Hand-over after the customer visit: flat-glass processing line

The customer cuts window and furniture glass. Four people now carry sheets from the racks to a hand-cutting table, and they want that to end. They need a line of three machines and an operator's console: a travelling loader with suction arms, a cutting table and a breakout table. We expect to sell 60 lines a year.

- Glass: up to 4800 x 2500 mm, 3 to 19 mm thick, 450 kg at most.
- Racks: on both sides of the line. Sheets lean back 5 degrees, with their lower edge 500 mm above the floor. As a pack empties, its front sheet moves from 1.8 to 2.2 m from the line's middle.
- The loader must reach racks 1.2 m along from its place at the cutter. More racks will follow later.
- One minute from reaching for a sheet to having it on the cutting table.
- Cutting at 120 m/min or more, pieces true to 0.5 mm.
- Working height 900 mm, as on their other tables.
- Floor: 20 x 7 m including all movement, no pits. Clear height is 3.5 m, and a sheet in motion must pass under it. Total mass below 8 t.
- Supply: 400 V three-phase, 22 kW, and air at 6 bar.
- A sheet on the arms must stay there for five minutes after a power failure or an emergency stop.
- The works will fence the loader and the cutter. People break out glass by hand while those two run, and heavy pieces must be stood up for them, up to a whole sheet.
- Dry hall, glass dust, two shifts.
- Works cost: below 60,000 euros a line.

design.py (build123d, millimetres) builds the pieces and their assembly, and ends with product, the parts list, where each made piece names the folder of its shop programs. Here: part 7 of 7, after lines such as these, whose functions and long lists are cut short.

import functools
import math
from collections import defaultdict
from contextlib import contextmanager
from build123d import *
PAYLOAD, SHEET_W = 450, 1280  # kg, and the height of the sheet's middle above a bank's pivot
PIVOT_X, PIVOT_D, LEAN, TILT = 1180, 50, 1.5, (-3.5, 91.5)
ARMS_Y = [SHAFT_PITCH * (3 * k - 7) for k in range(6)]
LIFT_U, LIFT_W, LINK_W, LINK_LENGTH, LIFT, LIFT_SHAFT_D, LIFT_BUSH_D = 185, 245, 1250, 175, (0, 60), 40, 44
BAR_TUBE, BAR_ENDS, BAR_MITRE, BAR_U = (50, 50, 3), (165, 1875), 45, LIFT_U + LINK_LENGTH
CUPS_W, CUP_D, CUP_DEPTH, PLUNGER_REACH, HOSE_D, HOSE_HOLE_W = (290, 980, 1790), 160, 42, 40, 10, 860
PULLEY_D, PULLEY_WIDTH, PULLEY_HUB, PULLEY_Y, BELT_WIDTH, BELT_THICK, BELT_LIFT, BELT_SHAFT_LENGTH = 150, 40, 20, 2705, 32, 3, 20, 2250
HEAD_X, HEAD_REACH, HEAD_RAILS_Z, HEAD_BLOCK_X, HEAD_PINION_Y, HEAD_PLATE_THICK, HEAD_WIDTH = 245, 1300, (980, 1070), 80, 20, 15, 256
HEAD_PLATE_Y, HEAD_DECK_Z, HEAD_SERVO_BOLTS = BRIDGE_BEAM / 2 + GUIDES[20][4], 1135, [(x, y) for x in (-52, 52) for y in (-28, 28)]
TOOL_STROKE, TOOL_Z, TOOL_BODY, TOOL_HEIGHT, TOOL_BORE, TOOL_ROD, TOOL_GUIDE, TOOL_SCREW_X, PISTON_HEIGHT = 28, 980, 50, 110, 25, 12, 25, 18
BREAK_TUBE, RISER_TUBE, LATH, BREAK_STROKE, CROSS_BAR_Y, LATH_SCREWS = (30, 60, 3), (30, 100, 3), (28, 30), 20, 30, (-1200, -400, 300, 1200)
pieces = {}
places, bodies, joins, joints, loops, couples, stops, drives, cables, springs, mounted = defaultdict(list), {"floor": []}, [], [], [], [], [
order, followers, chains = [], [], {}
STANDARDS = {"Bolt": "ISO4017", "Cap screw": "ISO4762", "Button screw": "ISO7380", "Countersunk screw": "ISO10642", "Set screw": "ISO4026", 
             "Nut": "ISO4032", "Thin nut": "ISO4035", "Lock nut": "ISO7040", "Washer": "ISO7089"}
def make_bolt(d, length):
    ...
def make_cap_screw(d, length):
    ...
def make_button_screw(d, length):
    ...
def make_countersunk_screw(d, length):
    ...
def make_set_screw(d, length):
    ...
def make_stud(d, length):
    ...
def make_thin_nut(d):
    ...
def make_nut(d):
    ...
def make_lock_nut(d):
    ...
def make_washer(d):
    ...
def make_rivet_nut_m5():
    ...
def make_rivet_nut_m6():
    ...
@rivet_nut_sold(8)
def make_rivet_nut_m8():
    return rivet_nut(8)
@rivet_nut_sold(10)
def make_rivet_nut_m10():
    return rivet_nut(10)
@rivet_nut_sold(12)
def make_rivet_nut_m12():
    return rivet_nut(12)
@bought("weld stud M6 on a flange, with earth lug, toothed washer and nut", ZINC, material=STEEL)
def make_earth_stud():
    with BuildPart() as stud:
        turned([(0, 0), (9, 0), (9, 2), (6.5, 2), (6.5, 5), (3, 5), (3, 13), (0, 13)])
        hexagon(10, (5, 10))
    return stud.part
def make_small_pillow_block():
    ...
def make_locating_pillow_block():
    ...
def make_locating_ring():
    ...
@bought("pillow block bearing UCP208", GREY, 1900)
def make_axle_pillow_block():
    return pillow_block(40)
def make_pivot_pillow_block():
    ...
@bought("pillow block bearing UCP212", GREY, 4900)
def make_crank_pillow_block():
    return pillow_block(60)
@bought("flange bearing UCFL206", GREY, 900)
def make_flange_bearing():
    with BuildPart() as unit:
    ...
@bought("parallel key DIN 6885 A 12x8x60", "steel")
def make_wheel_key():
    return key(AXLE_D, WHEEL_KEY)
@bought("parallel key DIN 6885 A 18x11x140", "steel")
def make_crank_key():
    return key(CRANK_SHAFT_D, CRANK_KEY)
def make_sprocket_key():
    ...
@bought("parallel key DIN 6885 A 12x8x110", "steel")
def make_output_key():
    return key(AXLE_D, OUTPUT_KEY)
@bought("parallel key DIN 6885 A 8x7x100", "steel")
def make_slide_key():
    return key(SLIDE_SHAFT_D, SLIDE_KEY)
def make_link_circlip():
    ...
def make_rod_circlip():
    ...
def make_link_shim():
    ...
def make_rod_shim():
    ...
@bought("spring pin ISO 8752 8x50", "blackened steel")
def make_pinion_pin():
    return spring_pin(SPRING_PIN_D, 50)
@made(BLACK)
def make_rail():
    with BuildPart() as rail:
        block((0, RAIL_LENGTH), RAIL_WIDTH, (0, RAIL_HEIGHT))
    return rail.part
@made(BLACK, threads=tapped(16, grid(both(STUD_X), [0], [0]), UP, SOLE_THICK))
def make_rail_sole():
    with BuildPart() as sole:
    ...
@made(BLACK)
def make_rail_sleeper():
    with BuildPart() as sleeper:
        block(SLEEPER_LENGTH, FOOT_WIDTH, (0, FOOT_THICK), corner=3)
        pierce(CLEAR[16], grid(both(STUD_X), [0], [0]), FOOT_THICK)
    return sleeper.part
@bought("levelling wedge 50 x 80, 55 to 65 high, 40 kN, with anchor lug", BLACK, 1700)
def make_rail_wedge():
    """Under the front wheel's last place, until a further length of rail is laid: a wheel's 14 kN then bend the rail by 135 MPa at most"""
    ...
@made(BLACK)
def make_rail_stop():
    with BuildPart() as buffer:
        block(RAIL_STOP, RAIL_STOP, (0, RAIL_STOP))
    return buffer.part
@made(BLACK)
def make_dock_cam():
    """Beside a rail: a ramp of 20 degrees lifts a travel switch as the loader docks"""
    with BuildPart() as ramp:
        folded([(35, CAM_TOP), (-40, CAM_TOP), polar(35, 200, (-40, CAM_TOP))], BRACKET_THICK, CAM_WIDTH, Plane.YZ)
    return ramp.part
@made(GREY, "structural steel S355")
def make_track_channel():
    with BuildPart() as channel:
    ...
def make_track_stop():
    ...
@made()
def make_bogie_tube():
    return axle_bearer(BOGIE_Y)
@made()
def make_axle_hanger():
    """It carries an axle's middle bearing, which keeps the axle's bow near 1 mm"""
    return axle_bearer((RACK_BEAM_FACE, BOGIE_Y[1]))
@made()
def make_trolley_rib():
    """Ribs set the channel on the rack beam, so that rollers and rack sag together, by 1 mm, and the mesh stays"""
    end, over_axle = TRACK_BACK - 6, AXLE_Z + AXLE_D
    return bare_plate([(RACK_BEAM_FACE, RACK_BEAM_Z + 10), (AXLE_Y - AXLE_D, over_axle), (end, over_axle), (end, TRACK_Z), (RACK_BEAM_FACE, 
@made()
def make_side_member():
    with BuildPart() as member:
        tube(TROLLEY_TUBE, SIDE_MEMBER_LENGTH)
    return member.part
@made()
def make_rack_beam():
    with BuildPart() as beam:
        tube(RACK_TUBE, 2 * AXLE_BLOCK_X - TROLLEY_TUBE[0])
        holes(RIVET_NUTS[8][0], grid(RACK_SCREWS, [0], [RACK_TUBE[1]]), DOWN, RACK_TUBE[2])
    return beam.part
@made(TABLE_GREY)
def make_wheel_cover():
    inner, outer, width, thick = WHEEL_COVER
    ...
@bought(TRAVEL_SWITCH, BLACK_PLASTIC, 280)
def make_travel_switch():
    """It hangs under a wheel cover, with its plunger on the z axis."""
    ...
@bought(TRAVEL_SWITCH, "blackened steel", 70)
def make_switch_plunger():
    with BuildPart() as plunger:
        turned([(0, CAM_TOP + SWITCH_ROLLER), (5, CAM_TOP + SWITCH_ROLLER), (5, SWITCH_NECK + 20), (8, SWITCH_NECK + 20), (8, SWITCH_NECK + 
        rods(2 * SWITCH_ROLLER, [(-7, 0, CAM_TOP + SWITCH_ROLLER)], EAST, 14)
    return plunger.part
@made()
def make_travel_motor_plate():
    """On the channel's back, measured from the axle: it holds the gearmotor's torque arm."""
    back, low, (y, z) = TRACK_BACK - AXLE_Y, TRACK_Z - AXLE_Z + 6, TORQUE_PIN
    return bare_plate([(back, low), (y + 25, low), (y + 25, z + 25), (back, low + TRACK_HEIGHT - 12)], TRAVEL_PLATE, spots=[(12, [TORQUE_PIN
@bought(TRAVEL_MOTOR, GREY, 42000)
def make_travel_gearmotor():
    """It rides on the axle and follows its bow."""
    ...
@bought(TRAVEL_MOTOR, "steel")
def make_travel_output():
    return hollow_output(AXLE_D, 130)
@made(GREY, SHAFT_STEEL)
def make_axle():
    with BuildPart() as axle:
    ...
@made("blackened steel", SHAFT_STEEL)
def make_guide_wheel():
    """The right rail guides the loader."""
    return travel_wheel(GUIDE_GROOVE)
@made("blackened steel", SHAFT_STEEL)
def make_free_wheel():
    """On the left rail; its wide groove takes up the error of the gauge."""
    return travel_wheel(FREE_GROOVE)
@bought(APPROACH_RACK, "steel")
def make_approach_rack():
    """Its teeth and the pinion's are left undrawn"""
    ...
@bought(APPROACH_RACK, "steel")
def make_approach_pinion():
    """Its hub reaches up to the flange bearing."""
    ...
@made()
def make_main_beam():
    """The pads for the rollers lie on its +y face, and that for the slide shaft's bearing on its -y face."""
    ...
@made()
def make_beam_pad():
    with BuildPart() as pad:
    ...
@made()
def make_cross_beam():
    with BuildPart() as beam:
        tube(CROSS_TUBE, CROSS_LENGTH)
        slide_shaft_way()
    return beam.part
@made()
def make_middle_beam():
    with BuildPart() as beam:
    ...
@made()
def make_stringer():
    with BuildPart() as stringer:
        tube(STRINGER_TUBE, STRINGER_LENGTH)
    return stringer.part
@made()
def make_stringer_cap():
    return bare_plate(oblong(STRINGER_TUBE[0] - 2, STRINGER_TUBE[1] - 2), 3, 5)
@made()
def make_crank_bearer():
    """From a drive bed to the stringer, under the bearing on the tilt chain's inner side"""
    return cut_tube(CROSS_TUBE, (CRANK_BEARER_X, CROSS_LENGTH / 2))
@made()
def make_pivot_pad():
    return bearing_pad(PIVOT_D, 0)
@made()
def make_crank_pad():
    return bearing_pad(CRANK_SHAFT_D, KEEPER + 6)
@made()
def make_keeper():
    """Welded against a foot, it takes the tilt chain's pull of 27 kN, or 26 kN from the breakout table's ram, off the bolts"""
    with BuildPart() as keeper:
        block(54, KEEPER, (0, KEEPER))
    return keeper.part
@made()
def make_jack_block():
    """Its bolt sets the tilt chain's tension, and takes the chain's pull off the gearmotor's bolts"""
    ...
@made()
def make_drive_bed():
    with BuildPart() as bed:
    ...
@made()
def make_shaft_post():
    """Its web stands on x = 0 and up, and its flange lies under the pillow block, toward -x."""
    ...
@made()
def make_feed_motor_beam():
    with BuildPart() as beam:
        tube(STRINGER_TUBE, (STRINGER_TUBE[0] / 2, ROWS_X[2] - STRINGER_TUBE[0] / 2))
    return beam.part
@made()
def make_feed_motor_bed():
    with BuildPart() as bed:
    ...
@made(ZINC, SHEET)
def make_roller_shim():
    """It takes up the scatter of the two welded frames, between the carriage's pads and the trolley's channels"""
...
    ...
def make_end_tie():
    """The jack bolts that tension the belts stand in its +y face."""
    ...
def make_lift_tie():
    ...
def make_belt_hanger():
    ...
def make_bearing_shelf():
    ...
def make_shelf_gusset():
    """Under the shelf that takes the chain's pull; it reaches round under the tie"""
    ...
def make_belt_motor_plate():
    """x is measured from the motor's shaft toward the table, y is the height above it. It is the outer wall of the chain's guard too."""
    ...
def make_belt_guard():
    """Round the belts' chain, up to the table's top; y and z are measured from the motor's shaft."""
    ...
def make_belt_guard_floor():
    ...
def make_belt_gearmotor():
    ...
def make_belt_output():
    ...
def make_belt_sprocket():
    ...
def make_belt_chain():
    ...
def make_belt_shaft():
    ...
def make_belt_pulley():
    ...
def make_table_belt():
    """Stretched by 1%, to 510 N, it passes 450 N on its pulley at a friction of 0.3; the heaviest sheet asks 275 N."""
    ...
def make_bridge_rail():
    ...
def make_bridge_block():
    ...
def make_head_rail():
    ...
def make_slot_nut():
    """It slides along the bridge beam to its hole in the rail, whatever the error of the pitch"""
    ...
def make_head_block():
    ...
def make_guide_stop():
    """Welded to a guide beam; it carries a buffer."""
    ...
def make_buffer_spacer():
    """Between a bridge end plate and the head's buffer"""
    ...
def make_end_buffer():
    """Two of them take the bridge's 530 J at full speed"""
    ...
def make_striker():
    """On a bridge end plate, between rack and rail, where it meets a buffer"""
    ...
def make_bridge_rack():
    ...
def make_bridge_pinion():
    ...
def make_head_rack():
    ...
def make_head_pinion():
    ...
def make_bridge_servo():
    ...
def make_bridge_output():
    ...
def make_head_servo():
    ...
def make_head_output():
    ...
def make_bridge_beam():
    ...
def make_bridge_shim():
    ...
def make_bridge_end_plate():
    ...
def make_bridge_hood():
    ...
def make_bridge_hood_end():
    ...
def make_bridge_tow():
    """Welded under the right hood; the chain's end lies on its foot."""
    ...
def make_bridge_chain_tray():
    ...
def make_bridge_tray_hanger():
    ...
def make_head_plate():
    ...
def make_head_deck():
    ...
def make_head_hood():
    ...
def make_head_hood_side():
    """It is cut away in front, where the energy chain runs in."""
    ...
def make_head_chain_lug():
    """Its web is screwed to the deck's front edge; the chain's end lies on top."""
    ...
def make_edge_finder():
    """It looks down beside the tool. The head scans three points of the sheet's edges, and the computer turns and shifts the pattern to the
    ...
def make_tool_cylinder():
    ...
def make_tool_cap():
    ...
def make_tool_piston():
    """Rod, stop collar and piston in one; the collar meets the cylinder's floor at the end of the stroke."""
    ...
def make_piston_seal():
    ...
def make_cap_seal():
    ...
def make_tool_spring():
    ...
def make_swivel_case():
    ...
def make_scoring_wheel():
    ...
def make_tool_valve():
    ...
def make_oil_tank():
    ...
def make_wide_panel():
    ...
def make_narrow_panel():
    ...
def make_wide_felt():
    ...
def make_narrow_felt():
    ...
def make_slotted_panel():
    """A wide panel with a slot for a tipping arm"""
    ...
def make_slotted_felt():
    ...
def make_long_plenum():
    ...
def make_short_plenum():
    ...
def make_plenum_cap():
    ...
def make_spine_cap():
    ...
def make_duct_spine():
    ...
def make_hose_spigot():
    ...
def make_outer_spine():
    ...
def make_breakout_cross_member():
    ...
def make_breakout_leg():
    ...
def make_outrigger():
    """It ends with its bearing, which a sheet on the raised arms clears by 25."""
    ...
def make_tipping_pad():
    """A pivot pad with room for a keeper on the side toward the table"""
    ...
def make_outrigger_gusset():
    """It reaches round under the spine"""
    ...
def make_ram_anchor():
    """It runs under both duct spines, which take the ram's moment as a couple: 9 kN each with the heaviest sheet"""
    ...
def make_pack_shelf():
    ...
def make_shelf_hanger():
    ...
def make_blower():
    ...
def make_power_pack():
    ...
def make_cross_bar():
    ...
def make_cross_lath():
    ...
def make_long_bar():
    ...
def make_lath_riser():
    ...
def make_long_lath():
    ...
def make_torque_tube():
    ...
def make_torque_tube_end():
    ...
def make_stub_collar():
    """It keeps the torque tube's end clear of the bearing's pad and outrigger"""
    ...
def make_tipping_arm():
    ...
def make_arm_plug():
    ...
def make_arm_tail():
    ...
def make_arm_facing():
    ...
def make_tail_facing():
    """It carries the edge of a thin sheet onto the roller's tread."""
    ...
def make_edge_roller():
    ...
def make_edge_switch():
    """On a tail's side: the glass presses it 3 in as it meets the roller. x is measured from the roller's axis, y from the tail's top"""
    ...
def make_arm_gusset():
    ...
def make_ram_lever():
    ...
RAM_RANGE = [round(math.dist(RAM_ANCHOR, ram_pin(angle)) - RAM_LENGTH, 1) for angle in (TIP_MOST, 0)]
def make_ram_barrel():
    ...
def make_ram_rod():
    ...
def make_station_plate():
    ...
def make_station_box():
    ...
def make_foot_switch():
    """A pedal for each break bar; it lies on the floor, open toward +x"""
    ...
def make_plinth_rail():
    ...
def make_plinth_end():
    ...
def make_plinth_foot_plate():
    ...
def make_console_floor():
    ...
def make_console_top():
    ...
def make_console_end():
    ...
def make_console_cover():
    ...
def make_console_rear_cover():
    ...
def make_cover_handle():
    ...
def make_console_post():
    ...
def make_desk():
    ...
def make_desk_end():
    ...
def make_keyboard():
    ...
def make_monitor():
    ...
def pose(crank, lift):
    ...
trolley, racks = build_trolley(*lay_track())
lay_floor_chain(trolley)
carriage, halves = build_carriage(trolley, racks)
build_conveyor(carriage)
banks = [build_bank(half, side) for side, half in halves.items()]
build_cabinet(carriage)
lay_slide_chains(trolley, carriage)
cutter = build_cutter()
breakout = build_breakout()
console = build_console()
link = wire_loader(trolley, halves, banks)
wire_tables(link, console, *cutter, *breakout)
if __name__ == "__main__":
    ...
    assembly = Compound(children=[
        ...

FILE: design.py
        *[at * make_vacuum_receiver() for at in places["Vacuum receiver"]],  # Vacuum receiver
        *[at * make_track_stop() for at in places["Track stop"]],  # Track stop
        *[at * make_idler_shaft() for at in places["Idler shaft"]],  # Idler shaft
        *[at * make_locating_pillow_block() for at in places["Locating pillow block"]],  # Locating pillow block
        *[at * make_locating_ring() for at in places["Locating ring"]],  # Locating ring
        *[at * make_conveyor_wheel() for at in places["Conveyor wheel"]],  # Conveyor wheel
        *[at * make_small_pillow_block() for at in places["Small pillow block"]],  # Small pillow block
        *[at * make_conveyor_shaft() for at in places["Conveyor shaft"]],  # Conveyor shaft
        *[at * make_sprocket_key() for at in places["Sprocket key"]],  # Sprocket key
        *[at * make_conveyor_sprocket() for at in places["Conveyor sprocket"]],  # Conveyor sprocket
        *[at * make_conveyor_chain() for at in places["Conveyor chain"]],  # Conveyor chain
        *[at * make_guard_band() for at in places["Guard band"]],  # Guard band
        *[at * make_guard_inner_wall() for at in places["Guard inner wall"]],  # Guard inner wall
        *[at * make_guard_outer_wall() for at in places["Guard outer wall"]],  # Guard outer wall
        *[at * make_feed_gearmotor() for at in places["Feed gearmotor"]],  # Feed gearmotor
        *[at * make_feed_output() for at in places["Feed output"]],  # Feed output
        *[at * make_feed_chain() for at in places["Feed chain"]],  # Feed chain
        *[at * make_feed_guard_band() for at in places["Feed guard band"]],  # Feed guard band
        *[at * make_feed_guard_wall() for at in places["Feed guard wall"]],  # Feed guard wall
        *[at * make_feed_guard_back() for at in places["Feed guard back"]],  # Feed guard back
        *[at * make_bank_beam() for at in places["Bank beam"]],  # Bank beam
        *[at * make_beam_cap() for at in places["Beam cap"]],  # Beam cap
        *[at * make_arm_face() for at in places["Arm face"]],  # Arm face
        *[at * make_arm_side() for at in places["Arm side"]],  # Arm side
        *[at * make_arm_back() for at in places["Arm back"]],  # Arm back
        *[at * make_arm_cap() for at in places["Arm cap"]],  # Arm cap
        *[at * make_lift_boss() for at in places["Lift boss"]],  # Lift boss
        *[at * make_tilt_horn() for at in places["Tilt horn"]],  # Tilt horn
        *[at * make_lift_motor_pad() for at in places["Lift motor pad"]],  # Lift motor pad
        *[at * make_pivot_lug() for at in places["Pivot lug"]],  # Pivot lug
        *[at * make_pivot_stub() for at in places["Pivot stub"]],  # Pivot stub
        *[at * make_small_grommet() for at in places["Small grommet"]],  # Small grommet
        *[at * make_lead_grommet() for at in places["Lead grommet"]],  # Lead grommet
        *[at * make_hose_grommet() for at in places["Hose grommet"]],  # Hose grommet
        *[at * make_lift_gearmotor() for at in places["Lift gearmotor"]],  # Lift gearmotor
        *[at * make_lift_output() for at in places["Lift output"]],  # Lift output
        *[at * make_lift_bush() for at in places["Lift bush"]],  # Lift bush
        *[at * make_arm_bush() for at in places["Arm bush"]],  # Arm bush
        *[at * make_idle_link() for at in places["Idle link"]],  # Idle link
        *[at * make_link_pin() for at in places["Link pin"]],  # Link pin
        *[at * make_link_shim() for at in places["Link shim"]],  # Link shim
        *[at * make_link_circlip() for at in places["Link circlip"]],  # Link circlip
        *[at * make_cup_bar() for at in places["Cup bar"]],  # Cup bar
        *[at * make_bar_cap() for at in places["Bar cap"]],  # Bar cap
        *[at * make_bar_bush() for at in places["Bar bush"]],  # Bar bush
        *[at * make_cup_plunger() for at in places["Cup plunger"]],  # Cup plunger
        *[at * make_suction_cup() for at in places["Suction cup"]],  # Suction cup
        *[at * make_hose_elbow() for at in places["Hose elbow"]],  # Hose elbow
        *[at * make_lift_lever() for at in places["Lift lever"]],  # Lift lever
        *[at * make_lever_pin() for at in places["Lever pin"]],  # Lever pin
        *[at * make_rivet_nut_m5() for at in places["Rivet nut M5"]],  # Rivet nut M5
        *[at * make_glass_sensor() for at in places["Glass sensor"]],  # Glass sensor
        *[at * make_short_lift_shaft() for at in places["Short lift shaft"]],  # Short lift shaft
        *[at * make_long_lift_shaft() for at in places["Long lift shaft"]],  # Long lift shaft
        *[at * make_spring_pin() for at in places["Spring pin"]],  # Spring pin
        *[at * make_cable_duct() for at in places["Cable duct"]],  # Cable duct
        *[at * make_vacuum_valve() for at in places["Vacuum valve"]],  # Vacuum valve
        *[at * make_pivot_pillow_block() for at in places["Pivot pillow block"]],  # Pivot pillow block
        *[at * make_tilt_rod() for at in places["Tilt rod"]],  # Tilt rod
        *[at * make_rod_end() for at in places["Rod end"]],  # Rod end
        *[at * make_fine_nut_m24() for at in places["Fine nut M24"]],  # Fine nut M24
        *[at * make_rod_pin() for at in places["Rod pin"]],  # Rod pin
        *[at * make_rod_shim() for at in places["Rod shim"]],  # Rod shim
        *[at * make_rod_circlip() for at in places["Rod circlip"]],  # Rod circlip
        *[at * make_cabinet_back() for at in places["Cabinet back"]],  # Cabinet back
        *[at * make_cabinet_top() for at in places["Cabinet top"]],  # Cabinet top
        *[at * make_cabinet_floor() for at in places["Cabinet floor"]],  # Cabinet floor
        *[at * make_cabinet_slope() for at in places["Cabinet slope"]],  # Cabinet slope
        *[at * make_cabinet_side() for at in places["Cabinet side"]],  # Cabinet side
        *[at * make_cabinet_facet() for at in places["Cabinet facet"]],  # Cabinet facet
        *[at * make_door_post() for at in places["Door post"]],  # Door post
        *[at * make_large_grommet() for at in places["Large grommet"]],  # Large grommet
        *[at * make_cabinet_shelf() for at in places["Cabinet shelf"]],  # Cabinet shelf
        *[at * make_tower_base() for at in places["Tower base"]],  # Tower base
        *[at * make_panel_nut() for at in places["Panel nut"]],  # Panel nut
        *[at * make_green_lamp() for at in places["Green lamp"]],  # Green lamp
        *[at * make_amber_lamp() for at in places["Amber lamp"]],  # Amber lamp
        *[at * make_red_lamp() for at in places["Red lamp"]],  # Red lamp
        *[at * make_mounting_plate() for at in places["Mounting plate"]],  # Mounting plate
        *[at * make_inverter() for at in places["Inverter"]],  # Inverter
        *[at * make_terminals() for at in places["Terminals"]],  # Terminals
        *[at * make_brake_relays() for at in places["Brake relays"]],  # Brake relays
        *[at * make_contactor() for at in places["Contactor"]],  # Contactor
        *[at * make_motor_starter() for at in places["Motor starter"]],  # Motor starter
        *[at * make_controller() for at in places["Controller"]],  # Controller
        *[at * make_safety_relay() for at in places["Safety relay"]],  # Safety relay
        *[at * make_breaker() for at in places["Breaker"]],  # Breaker
        *[at * make_power_supply() for at in places["Power supply"]],  # Power supply
        *[at * make_right_door() for at in places["Right door"]],  # Right door
        *[at * make_harness_clip() for at in places["Harness clip"]],  # Harness clip
        *[at * make_main_switch() for at in places["Main switch"]],  # Main switch
        *[at * make_lock_case() for at in places["Lock case"]],  # Lock case
        *[at * make_lock_barrel() for at in places["Lock barrel"]],  # Lock barrel
        *[at * make_filter_fan() for at in places["Filter fan"]],  # Filter fan
        *[at * make_lock_cam() for at in places["Lock cam"]],  # Lock cam
        *[at * make_door_pin() for at in places["Door pin"]],  # Door pin
        *[at * make_left_door() for at in places["Left door"]],  # Left door
        *[at * make_door_strip() for at in places["Door strip"]],  # Door strip
        *[at * make_push_button() for at in places["Push button"]],  # Push button
        *[at * make_stop_button() for at in places["Stop button"]],  # Stop button
        *[at * make_guide_beam() for at in places["Guide beam"]],  # Guide beam
        *[at * make_cutter_cross_member() for at in places["Cutter cross member"]],  # Cutter cross member
        *[at * make_guide_pad() for at in places["Guide pad"]],  # Guide pad
        *[at * make_guide_stop() for at in places["Guide stop"]],  # Guide stop
        *[at * make_cutter_bearer() for at in places["Cutter bearer"]],  # Cutter bearer
        *[at * make_cutter_leg() for at in places["Cutter leg"]],  # Cutter leg
        *[at * make_leg_plate() for at in places["Leg plate"]],  # Leg plate
        *[at * make_cylinder_beam() for at in places["Cylinder beam"]],  # Cylinder beam
        *[at * make_bridge_tray_hanger() for at in places["Bridge tray hanger"]],  # Bridge tray hanger
        *[at * make_bridge_chain_tray() for at in places["Bridge chain tray"]],  # Bridge chain tray
        *[at * make_lift_tie() for at in places["Lift tie"]],  # Lift tie
        *[at * make_belt_beam() for at in places["Belt beam"]],  # Belt beam
        *[at * make_end_tie() for at in places["End tie"]],  # End tie
        *[at * make_bearing_shelf() for at in places["Bearing shelf"]],  # Bearing shelf
        *[at * make_shelf_gusset() for at in places["Shelf gusset"]],  # Shelf gusset
        *[at * make_belt_motor_plate() for at in places["Belt motor plate"]],  # Belt motor plate
        *[at * make_belt_hanger() for at in places["Belt hanger"]],  # Belt hanger
        *[at * make_levelling_foot() for at in places["Levelling foot"]],  # Levelling foot
        *[at * make_air_cylinder() for at in places["Air cylinder"]],  # Air cylinder
        *[at * make_air_cylinder_plate() for at in places["Air cylinder plate"]],  # Air cylinder plate
        *[at * make_rivet_nut_m6() for at in places["Rivet nut M6"]],  # Rivet nut M6
        *[at * make_air_valves() for at in places["Air valves"]],  # Air valves
        *[at * make_dump_valve() for at in places["Dump valve"]],  # Dump valve
        *[at * make_belt_shaft() for at in places["Belt shaft"]],  # Belt shaft
        *[at * make_belt_pulley() for at in places["Belt pulley"]],  # Belt pulley
        *[at * make_belt_sprocket() for at in places["Belt sprocket"]],  # Belt sprocket
        *[at * make_table_belt() for at in places["Table belt"]],  # Table belt
        *[at * make_belt_gearmotor() for at in places["Belt gearmotor"]],  # Belt gearmotor
        *[at * make_belt_output() for at in places["Belt output"]],  # Belt output
        *[at * make_belt_chain() for at in places["Belt chain"]],  # Belt chain
        *[at * make_belt_guard() for at in places["Belt guard"]],  # Belt guard
        *[at * make_belt_guard_floor() for at in places["Belt guard floor"]],  # Belt guard floor
        *[at * make_entry_panel() for at in places["Entry panel"]],  # Entry panel
        *[at * make_cutter_panel() for at in places["Cutter panel"]],  # Cutter panel
        *[at * make_sheet_sensor() for at in places["Sheet sensor"]],  # Sheet sensor
        *[at * make_left_felt() for at in places["Left felt"]],  # Left felt
        *[at * make_cutter_felt() for at in places["Cutter felt"]],  # Cutter felt
        *[at * make_right_felt() for at in places["Right felt"]],  # Right felt
        *[at * make_bridge_rail() for at in places["Bridge rail"]],  # Bridge rail
        *[at * make_bridge_rack() for at in places["Bridge rack"]],  # Bridge rack
        *[at * make_bridge_block() for at in places["Bridge block"]],  # Bridge block
        *[at * make_end_buffer() for at in places["End buffer"]],  # End buffer
        *[at * make_bridge_beam() for at in places["Bridge beam"]],  # Bridge beam
        *[at * make_slot_nut() for at in places["Slot nut"]],  # Slot nut
        *[at * make_head_rail() for at in places["Head rail"]],  # Head rail
        *[at * make_head_rack() for at in places["Head rack"]],  # Head rack
        *[at * make_head_block() for at in places["Head block"]],  # Head block
        *[at * make_head_plate() for at in places["Head plate"]],  # Head plate
        *[at * make_head_deck() for at in places["Head deck"]],  # Head deck
        *[at * make_head_servo() for at in places["Head servo"]],  # Head servo
        *[at * make_head_output() for at in places["Head output"]],  # Head output
        *[at * make_head_pinion() for at in places["Head pinion"]],  # Head pinion
        *[at * make_tool_valve() for at in places["Tool valve"]],  # Tool valve
        *[at * make_oil_tank() for at in places["Oil tank"]],  # Oil tank
        *[at * make_tool_cylinder() for at in places["Tool cylinder"]],  # Tool cylinder
        *[at * make_tool_spring() for at in places["Tool spring"]],  # Tool spring
        *[at * make_tool_piston() for at in places["Tool piston"]],  # Tool piston
        *[at * make_piston_seal() for at in places["Piston seal"]],  # Piston seal
        *[at * make_cap_seal() for at in places["Cap seal"]],  # Cap seal
        *[at * make_tool_cap() for at in places["Tool cap"]],  # Tool cap
        *[at * make_swivel_case() for at in places["Swivel case"]],  # Swivel case
        *[at * make_scoring_wheel() for at in places["Scoring wheel"]],  # Scoring wheel
        *[at * make_edge_finder() for at in places["Edge finder"]],  # Edge finder
        *[at * make_head_chain_lug() for at in places["Head chain lug"]],  # Head chain lug
        *[at * make_head_hood() for at in places["Head hood"]],  # Head hood
        *[at * make_head_hood_side() for at in places["Head hood side"]],  # Head hood side
        *[at * make_bridge_shim() for at in places["Bridge shim"]],  # Bridge shim
        *[at * make_bridge_end_plate() for at in places["Bridge end plate"]],  # Bridge end plate
        *[at * make_striker() for at in places["Striker"]],  # Striker
        *[at * make_buffer_spacer() for at in places["Buffer spacer"]],  # Buffer spacer
        *[at * make_bridge_servo() for at in places["Bridge servo"]],  # Bridge servo
        *[at * make_bridge_output() for at in places["Bridge output"]],  # Bridge output
        *[at * make_bridge_pinion() for at in places["Bridge pinion"]],  # Bridge pinion
        *[at * make_bridge_hood() for at in places["Bridge hood"]],  # Bridge hood
        *[at * make_bridge_hood_end() for at in places["Bridge hood end"]],  # Bridge hood end
        *[at * make_bridge_tow() for at in places["Bridge tow"]],  # Bridge tow
        *[at * make_breakout_cross_member() for at in places["Breakout cross member"]],  # Breakout cross member
        *[at * make_outer_spine() for at in places["Outer spine"]],  # Outer spine
        *[at * make_duct_spine() for at in places["Duct spine"]],  # Duct spine
        *[at * make_hose_spigot() for at in places["Hose spigot"]],  # Hose spigot
        *[at * make_spine_cap() for at in places["Spine cap"]],  # Spine cap
        *[at * make_breakout_leg() for at in places["Breakout leg"]],  # Breakout leg
        *[at * make_long_plenum() for at in places["Long plenum"]],  # Long plenum
        *[at * make_plenum_cap() for at in places["Plenum cap"]],  # Plenum cap
        *[at * make_short_plenum() for at in places["Short plenum"]],  # Short plenum
        *[at * make_outrigger() for at in places["Outrigger"]],  # Outrigger
        *[at * make_outrigger_gusset() for at in places["Outrigger gusset"]],  # Outrigger gusset
        *[at * make_tipping_pad() for at in places["Tipping pad"]],  # Tipping pad
        *[at * make_ram_anchor() for at in places["Ram anchor"]],  # Ram anchor
        *[at * make_station_plate() for at in places["Station plate"]],  # Station plate
        *[at * make_shelf_hanger() for at in places["Shelf hanger"]],  # Shelf hanger
        *[at * make_pack_shelf() for at in places["Pack shelf"]],  # Pack shelf
        *[at * make_blower() for at in places["Blower"]],  # Blower
        *[at * make_power_pack() for at in places["Power pack"]],  # Power pack
        *[at * make_station_box() for at in places["Station box"]],  # Station box
        *[at * make_foot_switch() for at in places["Foot switch"]],  # Foot switch
        *[at * make_long_bar() for at in places["Long bar"]],  # Long bar
        *[at * make_lath_riser() for at in places["Lath riser"]],  # Lath riser
        *[at * make_long_lath() for at in places["Long lath"]],  # Long lath
        *[at * make_cross_bar() for at in places["Cross bar"]],  # Cross bar
        *[at * make_cross_lath() for at in places["Cross lath"]],  # Cross lath
        *[at * make_torque_tube() for at in places["Torque tube"]],  # Torque tube
        *[at * make_torque_tube_end() for at in places["Torque tube end"]],  # Torque tube end
        *[at * make_stub_collar() for at in places["Stub collar"]],  # Stub collar
        *[at * make_tipping_arm() for at in places["Tipping arm"]],  # Tipping arm
        *[at * make_arm_plug() for at in places["Arm plug"]],  # Arm plug
        *[at * make_arm_tail() for at in places["Arm tail"]],  # Arm tail
        *[at * make_arm_gusset() for at in places["Arm gusset"]],  # Arm gusset
        *[at * make_ram_lever() for at in places["Ram lever"]],  # Ram lever
        *[at * make_arm_facing() for at in places["Arm facing"]],  # Arm facing
        *[at * make_tail_facing() for at in places["Tail facing"]],  # Tail facing
        *[at * make_edge_roller() for at in places["Edge roller"]],  # Edge roller
        *[at * make_edge_switch() for at in places["Edge switch"]],  # Edge switch
        *[at * make_ram_barrel() for at in places["Ram barrel"]],  # Ram barrel
        *[at * make_ram_rod() for at in places["Ram rod"]],  # Ram rod
        *[at * make_wide_panel() for at in places["Wide panel"]],  # Wide panel
        *[at * make_wide_felt() for at in places["Wide felt"]],  # Wide felt
        *[at * make_slotted_panel() for at in places["Slotted panel"]],  # Slotted panel
        *[at * make_slotted_felt() for at in places["Slotted felt"]],  # Slotted felt
        *[at * make_narrow_panel() for at in places["Narrow panel"]],  # Narrow panel
        *[at * make_narrow_felt() for at in places["Narrow felt"]],  # Narrow felt
        *[at * make_console_floor() for at in places["Console floor"]],  # Console floor
        *[at * make_plinth_rail() for at in places["Plinth rail"]],  # Plinth rail
        *[at * make_plinth_end() for at in places["Plinth end"]],  # Plinth end
        *[at * make_plinth_foot_plate() for at in places["Plinth foot plate"]],  # Plinth foot plate
        *[at * make_console_end() for at in places["Console end"]],  # Console end
        *[at * make_console_post() for at in places["Console post"]],  # Console post
        *[at * make_console_top() for at in places["Console top"]],  # Console top
        *[at * make_desk() for at in places["Desk"]],  # Desk
        *[at * make_desk_end() for at in places["Desk end"]],  # Desk end
        *[at * make_cable_gland() for at in places["Cable gland"]],  # Cable gland
        *[at * make_keyboard() for at in places["Keyboard"]],  # Keyboard
        *[at * make_monitor() for at in places["Monitor"]],  # Monitor
        *[at * make_servo_drive() for at in places["Servo drive"]],  # Servo drive
        *[at * make_computer() for at in places["Computer"]],  # Computer
        *[at * make_console_cover() for at in places["Console cover"]],  # Console cover
        *[at * make_cover_handle() for at in places["Cover handle"]],  # Cover handle
        *[at * make_console_rear_cover() for at in places["Console rear cover"]],  # Console rear cover
        *[at * make_bolt(10, 20) for at in places["Bolt M10x20"]],  # Bolt M10x20
        *[at * make_bolt(10, 25) for at in places["Bolt M10x25"]],  # Bolt M10x25
        *[at * make_bolt(10, 30) for at in places["Bolt M10x30"]],  # Bolt M10x30
        *[at * make_bolt(10, 35) for at in places["Bolt M10x35"]],  # Bolt M10x35
        *[at * make_bolt(10, 45) for at in places["Bolt M10x45"]],  # Bolt M10x45
        *[at * make_bolt(10, 50) for at in places["Bolt M10x50"]],  # Bolt M10x50
        *[at * make_bolt(12, 30) for at in places["Bolt M12x30"]],  # Bolt M12x30
        *[at * make_bolt(12, 40) for at in places["Bolt M12x40"]],  # Bolt M12x40
        *[at * make_bolt(16, 40) for at in places["Bolt M16x40"]],  # Bolt M16x40
        *[at * make_bolt(16, 50) for at in places["Bolt M16x50"]],  # Bolt M16x50
        *[at * make_button_screw(5, 8) for at in places["Button screw M5x8"]],  # Button screw M5x8
        *[at * make_button_screw(5, 10) for at in places["Button screw M5x10"]],  # Button screw M5x10
        *[at * make_button_screw(5, 12) for at in places["Button screw M5x12"]],  # Button screw M5x12
        *[at * make_button_screw(6, 10) for at in places["Button screw M6x10"]],  # Button screw M6x10
        *[at * make_button_screw(6, 16) for at in places["Button screw M6x16"]],  # Button screw M6x16
        *[at * make_cap_screw(5, 8) for at in places["Cap screw M5x8"]],  # Cap screw M5x8
        *[at * make_cap_screw(5, 16) for at in places["Cap screw M5x16"]],  # Cap screw M5x16
        *[at * make_cap_screw(5, 20) for at in places["Cap screw M5x20"]],  # Cap screw M5x20
        *[at * make_cap_screw(5, 35) for at in places["Cap screw M5x35"]],  # Cap screw M5x35
        *[at * make_cap_screw(5, 40) for at in places["Cap screw M5x40"]],  # Cap screw M5x40
        *[at * make_cap_screw(6, 10) for at in places["Cap screw M6x10"]],  # Cap screw M6x10
        *[at * make_cap_screw(6, 12) for at in places["Cap screw M6x12"]],  # Cap screw M6x12
        *[at * make_cap_screw(6, 20) for at in places["Cap screw M6x20"]],  # Cap screw M6x20
        *[at * make_cap_screw(6, 25) for at in places["Cap screw M6x25"]],  # Cap screw M6x25
        *[at * make_cap_screw(6, 30) for at in places["Cap screw M6x30"]],  # Cap screw M6x30
        *[at * make_cap_screw(6, 60) for at in places["Cap screw M6x60"]],  # Cap screw M6x60
        *[at * make_cap_screw(8, 16) for at in places["Cap screw M8x16"]],  # Cap screw M8x16
        *[at * make_cap_screw(8, 20) for at in places["Cap screw M8x20"]],  # Cap screw M8x20
        *[at * make_cap_screw(8, 25) for at in places["Cap screw M8x25"]],  # Cap screw M8x25
        *[at * make_cap_screw(8, 30) for at in places["Cap screw M8x30"]],  # Cap screw M8x30
        *[at * make_cap_screw(10, 25) for at in places["Cap screw M10x25"]],  # Cap screw M10x25
        *[at * make_cap_screw(10, 40) for at in places["Cap screw M10x40"]],  # Cap screw M10x40
        *[at * make_cap_screw(10, 45) for at in places["Cap screw M10x45"]],  # Cap screw M10x45
        *[at * make_cap_screw(10, 65) for at in places["Cap screw M10x65"]],  # Cap screw M10x65
        *[at * make_countersunk_screw(6, 35) for at in places["Countersunk screw M6x35"]],  # Countersunk screw M6x35
        *[at * make_countersunk_screw(6, 40) for at in places["Countersunk screw M6x40"]],  # Countersunk screw M6x40
        *[at * make_lock_nut(10) for at in places["Lock nut M10"]],  # Lock nut M10
        *[at * make_nut(16) for at in places["Nut M16"]],  # Nut M16
        *[at * make_set_screw(6, 6) for at in places["Set screw M6x6"]],  # Set screw M6x6
        *[at * make_set_screw(6, 8) for at in places["Set screw M6x8"]],  # Set screw M6x8
        *[at * make_set_screw(8, 8) for at in places["Set screw M8x8"]],  # Set screw M8x8
        *[at * make_set_screw(8, 12) for at in places["Set screw M8x12"]],  # Set screw M8x12
        *[at * make_set_screw(10, 20) for at in places["Set screw M10x20"]],  # Set screw M10x20
        *[at * make_stud(16, 80) for at in places["Stud M16x80"]],  # Stud M16x80
        *[at * make_thin_nut(10) for at in places["Thin nut M10"]],  # Thin nut M10
        *[at * make_thin_nut(16) for at in places["Thin nut M16"]],  # Thin nut M16
        *[at * make_thin_nut(20) for at in places["Thin nut M20"]],  # Thin nut M20
        *[at * make_washer(6) for at in places["Washer M6"]],  # Washer M6
    ])
    for name in places:
        kind, _, size = name.rpartition(" ")
        if kind in STANDARDS:
            pieces[name] = {"bought": f"{STANDARDS[kind]} {size}"}
    cup_face = BAR_U + BAR_TUBE[0] / 2 + PLUNGER_REACH + CUP_DEPTH
    grips = [bank.point((cup_face, y, SHEET_W)) for bank in banks for y in ARMS_Y]
    flat = round(linkage(90 + LEAN)[2] - linkage(0)[2], 1)
    parked = {"right crank": flat, "right lift": LIFT[1]}
    product = {
        "name": "Flat-glass loading, cutting and breakout line",
        "yearly": 60,
        "pieces": {name: pieces[name] for name in places},
        "bodies": bodies, "joins": joins, "joints": joints, "stops": stops, "loops": loops, "couples": couples, "followers": followers,
        "drives": drives, "springs": springs,

        # Supply rails
        #   400 V 3~ 25 A, works mains to the loader by the floor's and the carriage's energy chain (5 x 4 mm2): terminals, main switch, breakers, main contactor.
        #     Seven inverters of 5.5 A: travel 3.4 A, approach 1.9 A, two tilts 4.7 A, two lifts 2.6 A, conveyor 1.9 A; one bank works at a time. Each has
        #     one cable with 4 x 1.5 mm2 for the motor, and pairs for its brake (from the brake relays) and its encoder (to the PLC).
        #     Six axes have an encoder: by its own, a lift holds 30 degrees to carry the sheet, and stops at 41 to blow it off onto the wheels.
        #     The vacuum pump (2.6 A) has its own starter, ahead of the main contactor.
        #   24 V 10 A, from the cabinet's power supply: PLC, safety relay, coils, two fans, signal tower, lit buttons, six vacuum valves (PLC outputs);
        #     travel, crank and vacuum switches and glass sensors go to PLC inputs; a crank switch also blocks its inverter's run that way. The conveyor feeds only while both travel switches are on their cams.
        #   400 V 3~ 25 A, works mains to the console (5 x 4 mm2): gland, main switch, terminals, breaker, main contactor. Three servo drives of 12 A peak (two for
        #     the bridge, one for the head; motor, brake and encoder in one cable each) and an inverter for the belts (2.6 A; their encoder goes to the PLC).
        #     A second breaker and contactor feed the breakout table's starters for blower (6 A) and power pack (3.4 A).
        #   24 V 10 A, from the console's power supply: computer, monitor, PLC, two safety relays, two dump valves, servo brakes, two fans; PLC outputs to the tool valve, both valve islands and
        #     the ram's valve, and inputs from the cylinders' end switches, sheet sensors, edge switches, pedals and the stations' buttons. The edge finder goes to the motion card.
        #     The ram lifts only while at least two edge switches are pressed; it comes down without them.
        #   Air, 6 bar: through a dump valve to each table's valve island, and through the energy chains to the blow-off of the loader's vacuum valves.
        #   Earth: cabinet, both doors, carriage, trolley, console, both covers and both tables by a green wire to a stud of their own; each motor by its cable,
        #     and through the motor's bare foot the bank, belt frame, bridge or head that carries it.
        #   One signal cable joins the safety relays and PLCs. Any of the six stop buttons (cabinet, desk, four stations) opens both channels: at once the dump valves
        #     vent the tables, blower and power pack stop, and all drives brake under power (category 1: the bridge from full speed in 0.2 s and 0.25 m); after 0.6 s the main
        #     contactors and safe torque off drop and the brakes shut, as they do if the mains fail. Pump and valves keep the sheet on the cups.
        #     The gate of the works' fence round loader and cutter does the same to those two; the breakout table stands outside it, and works on.
        "cables": cables,
        "order": order,
        # Each bank is rated 450 kg, a sheet of 4800 x 2500 x 15, which its six bars share. Its vacuum switches free the lift at -85 kPa,
        # where eighteen cups hold 13.5 kN against sliding. A shorter sheet covers fewer cups, and may weigh 25 kg for each.
        "tools": [*({"on": f"Cup bar-{k}", "at": at, "payload_kg": PAYLOAD / len(ARMS_Y)} for k, at in enumerate(grips, 1)),
                  {"on": "Scoring wheel-1", "at": cutter[3].point((0, HEAD_PLATE_Y + HEAD_PLATE_THICK + TOOL_BODY / 2, TOOL_Z - 50)), "payload_kg": 0}],
        "carries": [{"on": [f"{name}-{k + 1}" for name in ("Entry panel", "Cutter panel") for k in range(len(places[name]))], "newtons": round(9.81 * PAYLOAD)}],
        "stands": False, "mounted": mounted,
        "spec": {"grams": 7_000_000, "volts": 400, "watts": 22000},
        "show": [
            {"move": {**pose(0, 0), **parked, "travel": -900}, "seconds": 1},  # park the idle bank under the wheels, and go to the rack
            {"move": {"approach": -500}, "seconds": 0.4},  # up to the sheet
            {"move": {**pose(0, 30), **parked, "approach": 0}, "seconds": 0.5},  # peel it off the stack
            {"move": {**pose(flat, 30), **parked, "travel": 0}, "seconds": 1.2},  # tip it flat, and dock
            {"move": {**pose(flat, LIFT[1]), **parked, "approach": -250, "belt lift": BELT_LIFT}, "seconds": 0.4},  # set it on the wheels, in line with the cutter
            {"move": {"conveyor": 1440, "belts": 830, "bridge": -3800, "head": -500}, "seconds": 0.8},  # feed it
            {"move": {"belt lift": 0, "approach": 0, "tool": TOOL_STROKE - 3}, "seconds": 0.3},
            {"move": {**pose(0, 0), "right crank": 0, "right lift": 0, "bridge": -1000, "head": 900, "ram": RAM_RANGE[1]}, "seconds": 1.1},  # score it
            {"move": {"tool": 0, "bridge": 0, "head": 0, "long bar": BREAK_STROKE, "cross bar 2": BREAK_STROKE}, "seconds": 0.4},  # break it
            {"move": {"long bar": 0, "cross bar 2": 0, "ram": 0}, "seconds": 0.5},  # and tip the pieces off
        ],
    }
